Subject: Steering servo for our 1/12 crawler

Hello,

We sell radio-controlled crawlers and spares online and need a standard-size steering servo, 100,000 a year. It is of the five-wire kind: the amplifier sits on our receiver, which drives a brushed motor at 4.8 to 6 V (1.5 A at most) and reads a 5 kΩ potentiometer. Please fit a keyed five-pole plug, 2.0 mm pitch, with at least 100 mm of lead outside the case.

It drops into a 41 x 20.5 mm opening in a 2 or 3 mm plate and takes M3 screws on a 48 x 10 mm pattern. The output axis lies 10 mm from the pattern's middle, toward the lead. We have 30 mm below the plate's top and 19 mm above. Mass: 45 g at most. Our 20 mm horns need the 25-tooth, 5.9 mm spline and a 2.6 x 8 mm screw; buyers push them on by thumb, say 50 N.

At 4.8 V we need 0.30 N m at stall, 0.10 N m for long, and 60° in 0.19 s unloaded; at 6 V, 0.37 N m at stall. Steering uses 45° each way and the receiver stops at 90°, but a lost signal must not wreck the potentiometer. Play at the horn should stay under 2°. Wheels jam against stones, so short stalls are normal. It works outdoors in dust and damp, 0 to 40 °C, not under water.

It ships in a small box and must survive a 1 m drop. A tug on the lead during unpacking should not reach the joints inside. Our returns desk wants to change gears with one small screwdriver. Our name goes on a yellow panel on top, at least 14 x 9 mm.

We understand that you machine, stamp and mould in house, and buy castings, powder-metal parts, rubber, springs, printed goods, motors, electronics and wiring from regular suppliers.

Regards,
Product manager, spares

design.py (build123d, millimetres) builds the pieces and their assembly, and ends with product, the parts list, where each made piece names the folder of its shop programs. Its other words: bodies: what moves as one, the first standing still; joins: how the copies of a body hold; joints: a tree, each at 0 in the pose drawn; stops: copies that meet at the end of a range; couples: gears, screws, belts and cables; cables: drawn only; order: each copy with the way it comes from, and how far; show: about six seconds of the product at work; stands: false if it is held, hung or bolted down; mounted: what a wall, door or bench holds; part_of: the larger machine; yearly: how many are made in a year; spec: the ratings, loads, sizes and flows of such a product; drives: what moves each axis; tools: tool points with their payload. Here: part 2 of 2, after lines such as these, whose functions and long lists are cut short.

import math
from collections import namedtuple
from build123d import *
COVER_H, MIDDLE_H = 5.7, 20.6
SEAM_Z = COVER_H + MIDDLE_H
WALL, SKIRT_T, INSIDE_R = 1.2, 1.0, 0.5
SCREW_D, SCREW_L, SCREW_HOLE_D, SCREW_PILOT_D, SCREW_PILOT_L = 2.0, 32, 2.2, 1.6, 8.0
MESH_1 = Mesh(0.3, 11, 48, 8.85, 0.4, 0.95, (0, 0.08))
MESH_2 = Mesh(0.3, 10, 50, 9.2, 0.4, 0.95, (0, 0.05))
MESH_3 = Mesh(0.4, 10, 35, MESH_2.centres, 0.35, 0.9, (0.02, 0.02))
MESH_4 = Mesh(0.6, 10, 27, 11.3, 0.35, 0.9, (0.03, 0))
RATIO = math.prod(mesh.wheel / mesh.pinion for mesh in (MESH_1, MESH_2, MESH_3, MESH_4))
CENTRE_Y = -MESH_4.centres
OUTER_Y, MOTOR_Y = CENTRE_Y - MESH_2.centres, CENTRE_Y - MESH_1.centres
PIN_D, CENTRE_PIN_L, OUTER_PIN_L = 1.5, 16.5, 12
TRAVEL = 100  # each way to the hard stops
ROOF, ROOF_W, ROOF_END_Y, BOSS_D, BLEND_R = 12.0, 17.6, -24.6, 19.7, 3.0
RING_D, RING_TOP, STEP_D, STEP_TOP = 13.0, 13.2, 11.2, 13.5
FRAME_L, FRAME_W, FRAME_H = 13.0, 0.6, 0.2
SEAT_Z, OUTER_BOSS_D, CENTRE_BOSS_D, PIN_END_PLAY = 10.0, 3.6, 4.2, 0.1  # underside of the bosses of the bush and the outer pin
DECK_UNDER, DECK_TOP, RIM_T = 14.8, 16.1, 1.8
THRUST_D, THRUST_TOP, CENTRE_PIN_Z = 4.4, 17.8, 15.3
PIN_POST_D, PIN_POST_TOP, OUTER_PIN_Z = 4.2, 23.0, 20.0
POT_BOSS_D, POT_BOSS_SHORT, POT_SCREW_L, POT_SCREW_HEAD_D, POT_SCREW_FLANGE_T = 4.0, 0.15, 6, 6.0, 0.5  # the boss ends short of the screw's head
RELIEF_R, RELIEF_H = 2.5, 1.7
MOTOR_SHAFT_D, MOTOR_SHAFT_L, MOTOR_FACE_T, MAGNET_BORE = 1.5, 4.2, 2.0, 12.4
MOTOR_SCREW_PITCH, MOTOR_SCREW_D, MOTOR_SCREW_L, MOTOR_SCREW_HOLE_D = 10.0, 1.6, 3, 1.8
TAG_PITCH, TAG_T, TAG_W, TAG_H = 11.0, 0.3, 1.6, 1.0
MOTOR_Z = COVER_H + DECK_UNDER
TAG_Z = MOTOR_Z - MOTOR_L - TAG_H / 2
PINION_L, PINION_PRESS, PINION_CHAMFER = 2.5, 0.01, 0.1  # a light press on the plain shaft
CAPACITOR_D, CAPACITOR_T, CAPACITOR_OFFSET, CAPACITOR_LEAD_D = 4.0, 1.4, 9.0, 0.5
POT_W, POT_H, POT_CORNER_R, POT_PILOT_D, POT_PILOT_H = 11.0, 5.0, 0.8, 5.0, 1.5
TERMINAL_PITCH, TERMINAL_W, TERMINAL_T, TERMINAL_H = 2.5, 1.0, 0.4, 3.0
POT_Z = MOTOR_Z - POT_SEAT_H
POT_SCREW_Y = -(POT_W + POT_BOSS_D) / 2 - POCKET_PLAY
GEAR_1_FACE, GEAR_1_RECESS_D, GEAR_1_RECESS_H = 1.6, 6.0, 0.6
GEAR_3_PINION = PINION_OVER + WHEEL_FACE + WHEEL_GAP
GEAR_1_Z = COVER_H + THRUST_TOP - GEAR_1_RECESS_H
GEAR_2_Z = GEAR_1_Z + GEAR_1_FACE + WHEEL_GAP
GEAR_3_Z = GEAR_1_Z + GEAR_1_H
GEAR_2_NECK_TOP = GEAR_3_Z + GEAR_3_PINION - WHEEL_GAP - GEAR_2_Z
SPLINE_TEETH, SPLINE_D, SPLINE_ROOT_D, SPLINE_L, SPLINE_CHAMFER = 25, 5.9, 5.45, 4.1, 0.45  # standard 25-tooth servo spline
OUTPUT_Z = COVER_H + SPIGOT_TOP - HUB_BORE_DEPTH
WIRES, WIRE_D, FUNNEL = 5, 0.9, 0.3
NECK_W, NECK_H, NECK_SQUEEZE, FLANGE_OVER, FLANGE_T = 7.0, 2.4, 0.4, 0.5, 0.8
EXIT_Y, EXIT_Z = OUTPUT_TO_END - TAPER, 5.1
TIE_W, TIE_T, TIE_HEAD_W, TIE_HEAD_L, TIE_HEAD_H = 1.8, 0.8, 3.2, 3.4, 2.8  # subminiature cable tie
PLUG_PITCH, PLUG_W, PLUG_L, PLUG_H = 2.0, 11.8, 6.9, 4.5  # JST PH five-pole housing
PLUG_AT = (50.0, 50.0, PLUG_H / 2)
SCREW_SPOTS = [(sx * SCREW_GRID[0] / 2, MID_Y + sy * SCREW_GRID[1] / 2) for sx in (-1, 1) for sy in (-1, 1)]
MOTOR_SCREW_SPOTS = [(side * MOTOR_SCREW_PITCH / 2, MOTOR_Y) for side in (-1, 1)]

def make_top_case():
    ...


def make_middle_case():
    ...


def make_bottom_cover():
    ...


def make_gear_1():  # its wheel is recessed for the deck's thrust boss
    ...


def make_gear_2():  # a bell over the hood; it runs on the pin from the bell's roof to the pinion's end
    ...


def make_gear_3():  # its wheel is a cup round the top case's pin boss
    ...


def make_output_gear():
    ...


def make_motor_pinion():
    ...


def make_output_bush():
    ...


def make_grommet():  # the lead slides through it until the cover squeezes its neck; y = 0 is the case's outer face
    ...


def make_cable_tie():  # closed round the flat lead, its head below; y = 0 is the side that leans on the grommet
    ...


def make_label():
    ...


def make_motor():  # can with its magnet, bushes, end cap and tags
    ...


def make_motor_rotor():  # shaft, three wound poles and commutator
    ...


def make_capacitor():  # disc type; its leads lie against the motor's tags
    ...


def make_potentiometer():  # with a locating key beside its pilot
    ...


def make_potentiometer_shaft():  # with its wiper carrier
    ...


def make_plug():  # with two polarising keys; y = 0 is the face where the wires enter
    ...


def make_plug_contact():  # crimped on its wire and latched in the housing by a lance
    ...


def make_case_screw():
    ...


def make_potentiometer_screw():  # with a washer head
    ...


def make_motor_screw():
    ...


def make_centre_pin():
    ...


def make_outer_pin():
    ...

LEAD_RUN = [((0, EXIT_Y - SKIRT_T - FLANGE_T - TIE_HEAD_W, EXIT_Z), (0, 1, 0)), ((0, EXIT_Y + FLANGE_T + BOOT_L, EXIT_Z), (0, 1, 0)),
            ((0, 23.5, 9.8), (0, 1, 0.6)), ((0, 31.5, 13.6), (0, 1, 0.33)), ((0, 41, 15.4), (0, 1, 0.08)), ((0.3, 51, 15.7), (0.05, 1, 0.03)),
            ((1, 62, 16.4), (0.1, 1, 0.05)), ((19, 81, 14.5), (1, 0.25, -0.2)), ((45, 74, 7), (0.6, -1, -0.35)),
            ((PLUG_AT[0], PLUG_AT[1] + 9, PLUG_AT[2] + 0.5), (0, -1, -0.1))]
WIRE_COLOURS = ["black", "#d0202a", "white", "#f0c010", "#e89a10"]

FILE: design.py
def wire_way(k):
    """Wire k from its tag or terminal, through the grommet, to its contact in the plug."""
    across, side = (k - 2) * WIRE_D, 2 * k - 1
    if k < 2:
        tag_x = side * (TAG_PITCH + TAG_T + WIRE_D) / 2
        way = [((tag_x, MOTOR_Y, TAG_Z), (0, 1, 0)), ((tag_x, MOTOR_Y + CAPACITOR_OFFSET, TAG_Z), (0, 1, 0)),
               ((across, -0.5, TAG_Z + WIRE_D), (0, 1, 0.3))]
    else:
        way = [(((k - 3) * TERMINAL_PITCH, (TERMINAL_T + WIRE_D) / 2, POT_Z - POT_H - TERMINAL_H / 2), (0, 0, -1))]
    for at, heading in LEAD_RUN:
        way.append((tuple(Vector(at) + Vector(heading[1], -heading[0], 0).normalized() * across), heading))
    way.append(((PLUG_AT[0] - (k - 2) * PLUG_PITCH, PLUG_AT[1], PLUG_AT[2]), (0, -1, 0)))
    return [["case", list(at), list(Vector(heading).normalized())] for at, heading in way]


if __name__ == "__main__":
    case_screw, motor_screw, contact = make_case_screw(), make_motor_screw(), make_plug_contact()
    assembly = Compound(children=[
        Location((0, 0, COVER_H)) * make_middle_case(),  # Middle case-1
        Location((0, 0, SEAM_Z)) * make_top_case(),  # Top case-1
        Location((0, 0, 0)) * make_bottom_cover(),  # Bottom cover-1
        Location((0, ROOF_END_Y + FRAME_L / 2, SEAM_Z + ROOF)) * make_label(),  # Label-1
        Location((0, 0, OUTPUT_Z)) * make_output_gear(),  # Output gear-1
        Location((0, 0, SEAM_Z + SEAT_Z)) * make_output_bush(),  # Output bush-1
        Location((0, CENTRE_Y, GEAR_3_Z)) * make_gear_3(),  # Third gear-1
        Location((0, OUTER_Y, GEAR_2_Z)) * make_gear_2(),  # Second gear-1
        Location((0, CENTRE_Y, GEAR_1_Z)) * make_gear_1(),  # First gear-1
        Location((0, CENTRE_Y, COVER_H + CENTRE_PIN_Z)) * make_centre_pin(),  # Centre pin-1
        Location((0, OUTER_Y, COVER_H + OUTER_PIN_Z)) * make_outer_pin(),  # Outer pin-1
        Location((0, MOTOR_Y, MOTOR_Z)) * make_motor(),  # Motor-1
        Location((0, MOTOR_Y, MOTOR_Z)) * make_motor_rotor(),  # Motor rotor-1
        Location((0, MOTOR_Y, MOTOR_Z + MOTOR_SHAFT_L - PINION_L)) * make_motor_pinion(),  # Motor pinion-1
        *[Location((x, y, COVER_H + DECK_TOP)) * motor_screw for x, y in MOTOR_SCREW_SPOTS],  # Motor screw
        Location((0, MOTOR_Y + CAPACITOR_OFFSET, TAG_Z)) * make_capacitor(),  # Capacitor-1
        Location((0, 0, POT_Z)) * make_potentiometer(),  # Potentiometer-1
        Location((0, 0, POT_Z)) * make_potentiometer_shaft(),  # Potentiometer shaft-1
        Location((0, POT_SCREW_Y, POT_Z - POT_H), (180, 0, 0)) * make_potentiometer_screw(),  # Potentiometer screw-1
        Location((0, EXIT_Y, EXIT_Z)) * make_grommet(),  # Grommet-1
        Location((0, EXIT_Y - SKIRT_T - FLANGE_T, EXIT_Z)) * make_cable_tie(),  # Cable tie-1
        *[Location((x, y, RELIEF_H), (180, 0, 0)) * case_screw for x, y in SCREW_SPOTS],  # Case screw
        Location(PLUG_AT) * make_plug(),  # Plug-1
        *[Location(Vector(PLUG_AT) + Vector((k - 2) * PLUG_PITCH, 0, 0)) * contact for k in range(WIRES)],  # Plug contact
    ])

VOLTS, TOP_VOLTS = 4.8, 6
MOTOR_RPM, MOTOR_STALL, MESH_EFFICIENCY = 11000, 0.0022, 0.9  # at 4.8 V; stall in N m
STALL_TORQUE = round(MOTOR_STALL * RATIO * MESH_EFFICIENCY ** 4, 2)
TOP_TORQUE = round(MOTOR_STALL * TOP_VOLTS / VOLTS * RATIO * MESH_EFFICIENCY ** 4, 2)
HORN_R, HORN_PUSH = 20, 50  # the usual horn's radius, and the newtons with which a thumb seats it
SPLINE_END = [0, 0, SEAM_Z + STEP_TOP + SPLINE_L]
MOTOR = f"brushed DC motor 17 x 18, {VOLTS} to {TOP_VOLTS} V, 1 A and {1000 * MOTOR_STALL:g} mN m at stall, {MOTOR_RPM} rpm, plain {MOTOR_SHAFT_D} mm shaft"
POTENTIOMETER = "rotary potentiometer 11 mm, 5 kOhm linear, 220 deg, D shaft, locating key"
PLUG = "JST PH five-pole plug with crimp contacts, 2 A"
CONTACTS = [f"Plug contact-{k}" for k in range(1, WIRES + 1)]
UP, DOWN = [0, 0, 1], [0, 0, -1]

product = {
    "name": "Five-wire standard-size steering servo",
    "yearly": 100000,
    "part_of": "radio-controlled crawler",
    "stands": False,
    "mounted": ["Top case-1"],  # it can stand on its base, but works bolted down by its ears
    "pieces": {
        "Top case": {"folder": "top_case", "material": "ABS", "finish": "#2c2d31 plastic"},
        "Middle case": {"folder": "middle_case", "material": "ABS", "finish": "#2c2d31 plastic"},
        "Bottom cover": {"folder": "bottom_cover", "material": "ABS", "finish": "#2c2d31 plastic"},
        "Output gear": {"folder": "output_gear", "material": "acetal (POM)", "finish": "white plastic"},
        "Third gear": {"folder": "third_gear", "material": "acetal (POM)", "finish": "white plastic"},
        "Second gear": {"folder": "second_gear", "material": "acetal (POM)", "finish": "white plastic"},
        "First gear": {"folder": "first_gear", "material": "PA6", "finish": "white plastic"},
        "Motor pinion": {"folder": "motor_pinion", "material": "brass C360", "finish": "brass"},
        "Output bush": {"folder": "output_bush", "material": "sintered bronze", "finish": "bronze"},
        "Grommet": {"folder": "grommet", "material": "rubber NBR", "finish": "black rubber"},
        "Label": {"folder": "label", "material": "PET", "finish": "#f5c800 plastic"},
        "Centre pin": {"bought": f"hardened and ground steel pin {PIN_D} h6 x {CENTRE_PIN_L}, 58 HRC", "material": "bearing steel 100Cr6", "finish": "steel", "grams": 0.23},
        "Outer pin": {"bought": f"hardened and ground steel pin {PIN_D} h6 x {OUTER_PIN_L}, 58 HRC", "material": "bearing steel 100Cr6", "finish": "steel", "grams": 0.17},
        "Case screw": {"bought": f"TAPPING {SCREW_D:g}x{SCREW_L}", "finish": "blackened steel"},
        "Motor screw": {"bought": f"ISO7045 M{MOTOR_SCREW_D}x{MOTOR_SCREW_L}"},  # bought with a locking patch on the thread
        "Potentiometer screw": {"bought": f"washer-head screw for plastics {SCREW_D:g} x {POT_SCREW_L}, cross recess", "material": "steel", "finish": "zinc steel", "grams": 0.35,
                                "threads": [{"male": True, "d": SCREW_D, "pitch": -0.9, "from": [0, 0, 0], "to": [0, 0, -POT_SCREW_L]}]},
        "Motor": {"bought": MOTOR, "material": "steel", "finish": "zinc steel", "grams": 11.5,
                  "threads": [{"male": False, "d": MOTOR_SCREW_D, "pitch": 0.35, "from": [x, 0, 0], "to": [x, 0, -MOTOR_FACE_T]} for x, _ in MOTOR_SCREW_SPOTS]},
        "Motor rotor": {"bought": MOTOR, "material": "steel", "finish": "copper", "grams": 5},
        "Capacitor": {"bought": "ceramic disc capacitor 100 nF 50 V", "material": "ceramic", "finish": "#c8782a plastic", "grams": 0.1},
        "Potentiometer": {"bought": POTENTIOMETER, "material": "PBT-GF30", "finish": "#1f5a3c plastic", "grams": 1.5},
        "Potentiometer shaft": {"bought": POTENTIOMETER, "material": "acetal (POM)", "finish": "black plastic", "grams": 0.4},
        "Plug": {"bought": PLUG, "material": "PA6", "finish": "white plastic", "grams": 0.2},
        "Plug contact": {"bought": PLUG, "material": "phosphor bronze", "finish": "tin", "grams": 0.04},
        "Cable tie": {"bought": f"subminiature cable tie, {TIE_W} mm wide, trimmed at its head", "material": "PA6", "finish": "white plastic", "grams": 0.05},
    },
    "bodies": {
        "case": ["Middle case-1"],
        "output": ["Output gear-1", "Potentiometer shaft-1"],
        "third gear": ["Third gear-1"],
        "second gear": ["Second gear-1"],
        "first gear": ["First gear-1"],
        "rotor": ["Motor rotor-1", "Motor pinion-1"],
    },
    "joins": [
        ["Motor pinion-1", "Motor rotor-1", "press"],
        ["Centre pin-1", "Middle case-1", "press"],
        ["Outer pin-1", "Middle case-1", "press"],
        ["Output bush-1", "Top case-1", "press"],
        ["Potentiometer shaft-1", "Output gear-1", "press"],
        ["Potentiometer-1", "Middle case-1", "snap"],
        ["Capacitor-1", "Motor-1", "solder"],
        ["Label-1", "Top case-1", "glue"],
        ["Cable tie-1", "Grommet-1", "glue"],  # a drop at its head; its own catch locks it round the lead
    ],
    "joints": [
        {"name": "output", "type": "hinge", "on": "case", "moves": "output", "at": [0, 0, SEAM_Z + SEAT_Z], "axis": UP, "range": [-TRAVEL, TRAVEL]},
        {"name": "third gear", "type": "hinge", "on": "case", "moves": "third gear", "at": [0, CENTRE_Y, GEAR_3_Z + GEAR_3_PINION], "axis": UP},
        {"name": "second gear", "type": "hinge", "on": "case", "moves": "second gear", "at": [0, OUTER_Y, GEAR_2_Z + GEAR_2_NECK_TOP], "axis": UP},
        {"name": "first gear", "type": "hinge", "on": "case", "moves": "first gear", "at": [0, CENTRE_Y, GEAR_1_Z + GEAR_1_FACE], "axis": UP},
        {"name": "rotor", "type": "hinge", "on": "case", "moves": "rotor", "at": [0, MOTOR_Y, MOTOR_Z], "axis": UP},
    ],
    "stops": [{"joint": "output", "at": side * TRAVEL, "between": ["Output gear-1", "Top case-1"]} for side in (-1, 1)],
    "couples": [
        {"follows": "third gear", "drive": "output", "ratio": -MESH_4.wheel / MESH_4.pinion, "between": ["Third gear-1", "Output gear-1"]},
        {"follows": "second gear", "drive": "third gear", "ratio": -MESH_3.wheel / MESH_3.pinion, "between": ["Second gear-1", "Third gear-1"]},
        {"follows": "first gear", "drive": "second gear", "ratio": -MESH_2.wheel / MESH_2.pinion, "between": ["First gear-1", "Second gear-1"]},
        {"follows": "rotor", "drive": "first gear", "ratio": -MESH_1.wheel / MESH_1.pinion, "between": ["Motor pinion-1", "First gear-1"]},
    ],
    # At 4.8 V the output gives 0.30 N m at stall, a third of it for long, and turns 60 deg in 0.19 s; at 6 V, 0.37 N m and 0.15 s.
    # With the notch, and one tooth pair carrying, the roots bear 13 MPa at the rated torque, 38 MPa stalled at 4.8 V and 47 MPa stalled at 6 V; acetal yields at 65.
    # Stalled at 6 V, the pins press on their seats with 10 MPa, 28 MPa at the mouth. Backlash and bearing play leave about 1.3 deg at the output.
    # From full speed at 6 V the motor brakes within 5 deg of the output, and the stops lie 10 deg past the receiver's limit; there is no clutch.
    "drives": [{"joint": "output", "by": ["Motor-1", "Motor rotor-1"], "rated": round(STALL_TORQUE / 3, 2), "peak": STALL_TORQUE, "speed": round(6 * MOTOR_RPM / RATIO), "brake": False}],
    # The rated load is a rod's pull of 5 N on a 20 mm horn; the servo comes without one, so the load stands on the spline's end
    "tools": [{"on": "Output gear-1", "at": SPLINE_END, "payload_kg": 0.5}],
    # Motor rail: 4.8 to 6 V, 0.17 A free and 1 to 1.25 A stalled, from the H-bridge on the vehicle's receiver, by the black and red wires to the motor's tags.
    # Sensor rail: the receiver's 3.3 V reference, 0.7 mA, by the white and the amber wire to the ends of the potentiometer's track;
    # the yellow wire takes the wiper to the receiver's analogue input. The receiver limits travel to 90 deg each way and cuts the drive at a stall.
    # All five are 28 AWG and end in the keyed plug. There is no board, fuse, brake or stop button in the servo.
    "cables": [{"d": WIRE_D, "finish": f"{colour} plastic", "through": wire_way(k)} for k, colour in enumerate(WIRE_COLOURS)],
    "order": [
        {"put": ["Middle case-1"]},
        {"put": ["Centre pin-1", "Outer pin-1"], "from": UP, "travel": 15},
        {"group": "motor", "steps": [
            {"put": ["Motor-1", "Motor rotor-1"]},
            {"put": ["Motor pinion-1"], "from": UP, "travel": 10},
            {"put": ["Capacitor-1"], "from": DOWN, "travel": 10}]},
        # On the bench, the flat lead is pushed through the grommet and soldered to the motor's tags and the potentiometer's terminals.
        # The grommet stays loose on the lead while both go in, and is then slid up to its notch;
        # the cable tie is drawn tight behind it, from below, trimmed and glued to it
        {"put": ["Plug-1", *CONTACTS], "from": UP, "travel": 10},
        {"put": ["Potentiometer-1", "Potentiometer shaft-1"], "from": DOWN, "travel": 35},
        {"put": ["Potentiometer screw-1"], "from": DOWN, "travel": 20},
        {"put": ["@motor"], "from": DOWN, "travel": 30},
        {"put": ["Motor screw-1", "Motor screw-2"], "from": UP, "travel": 15},
        {"put": ["Grommet-1"], "from": DOWN, "travel": 10},
        {"put": ["Cable tie-1"], "from": DOWN, "travel": 10},
        # Teeth, pins and spigot get 0.2 g of lithium grease as the gears go in
        {"put": ["First gear-1"], "from": UP, "travel": 20},
        {"put": ["Second gear-1"], "from": UP, "travel": 15},
        # The potentiometer's shaft is first turned to its electrical centre, where its flat looks to +x
        {"put": ["Output gear-1"], "from": UP, "travel": 15},
        {"put": ["Third gear-1"], "from": UP, "travel": 20},
        {"group": "top", "steps": [
            {"put": ["Top case-1"]},
            {"put": ["Output bush-1"], "from": DOWN, "travel": 15}]},
        {"put": ["@top"], "from": UP, "travel": 22},
        {"put": ["Bottom cover-1"], "from": DOWN, "travel": 10},
        {"put": [f"Case screw-{k}" for k in range(1, 5)], "from": DOWN, "travel": 35},
        {"put": ["Label-1"], "from": UP, "travel": 10},
    ],
    "show": [{"move": {"output": angle}, "seconds": seconds} for angle, seconds in ((45, 0.7), (-45, 1.0), (90, 1.4), (-90, 1.8), (0, 1.1))],
    "spec": {"grams": 38, "volts": VOLTS, "watts": 4.8, "loads": [
        {"joint": "output", "newton_metres": TOP_TORQUE},
        {"on": "Output gear-1", "newtons": round(1000 * TOP_TORQUE / HORN_R), "way": [1, 0, 0], "at": SPLINE_END},
        {"on": "Output gear-1", "newtons": HORN_PUSH, "way": DOWN, "at": SPLINE_END}]},
}
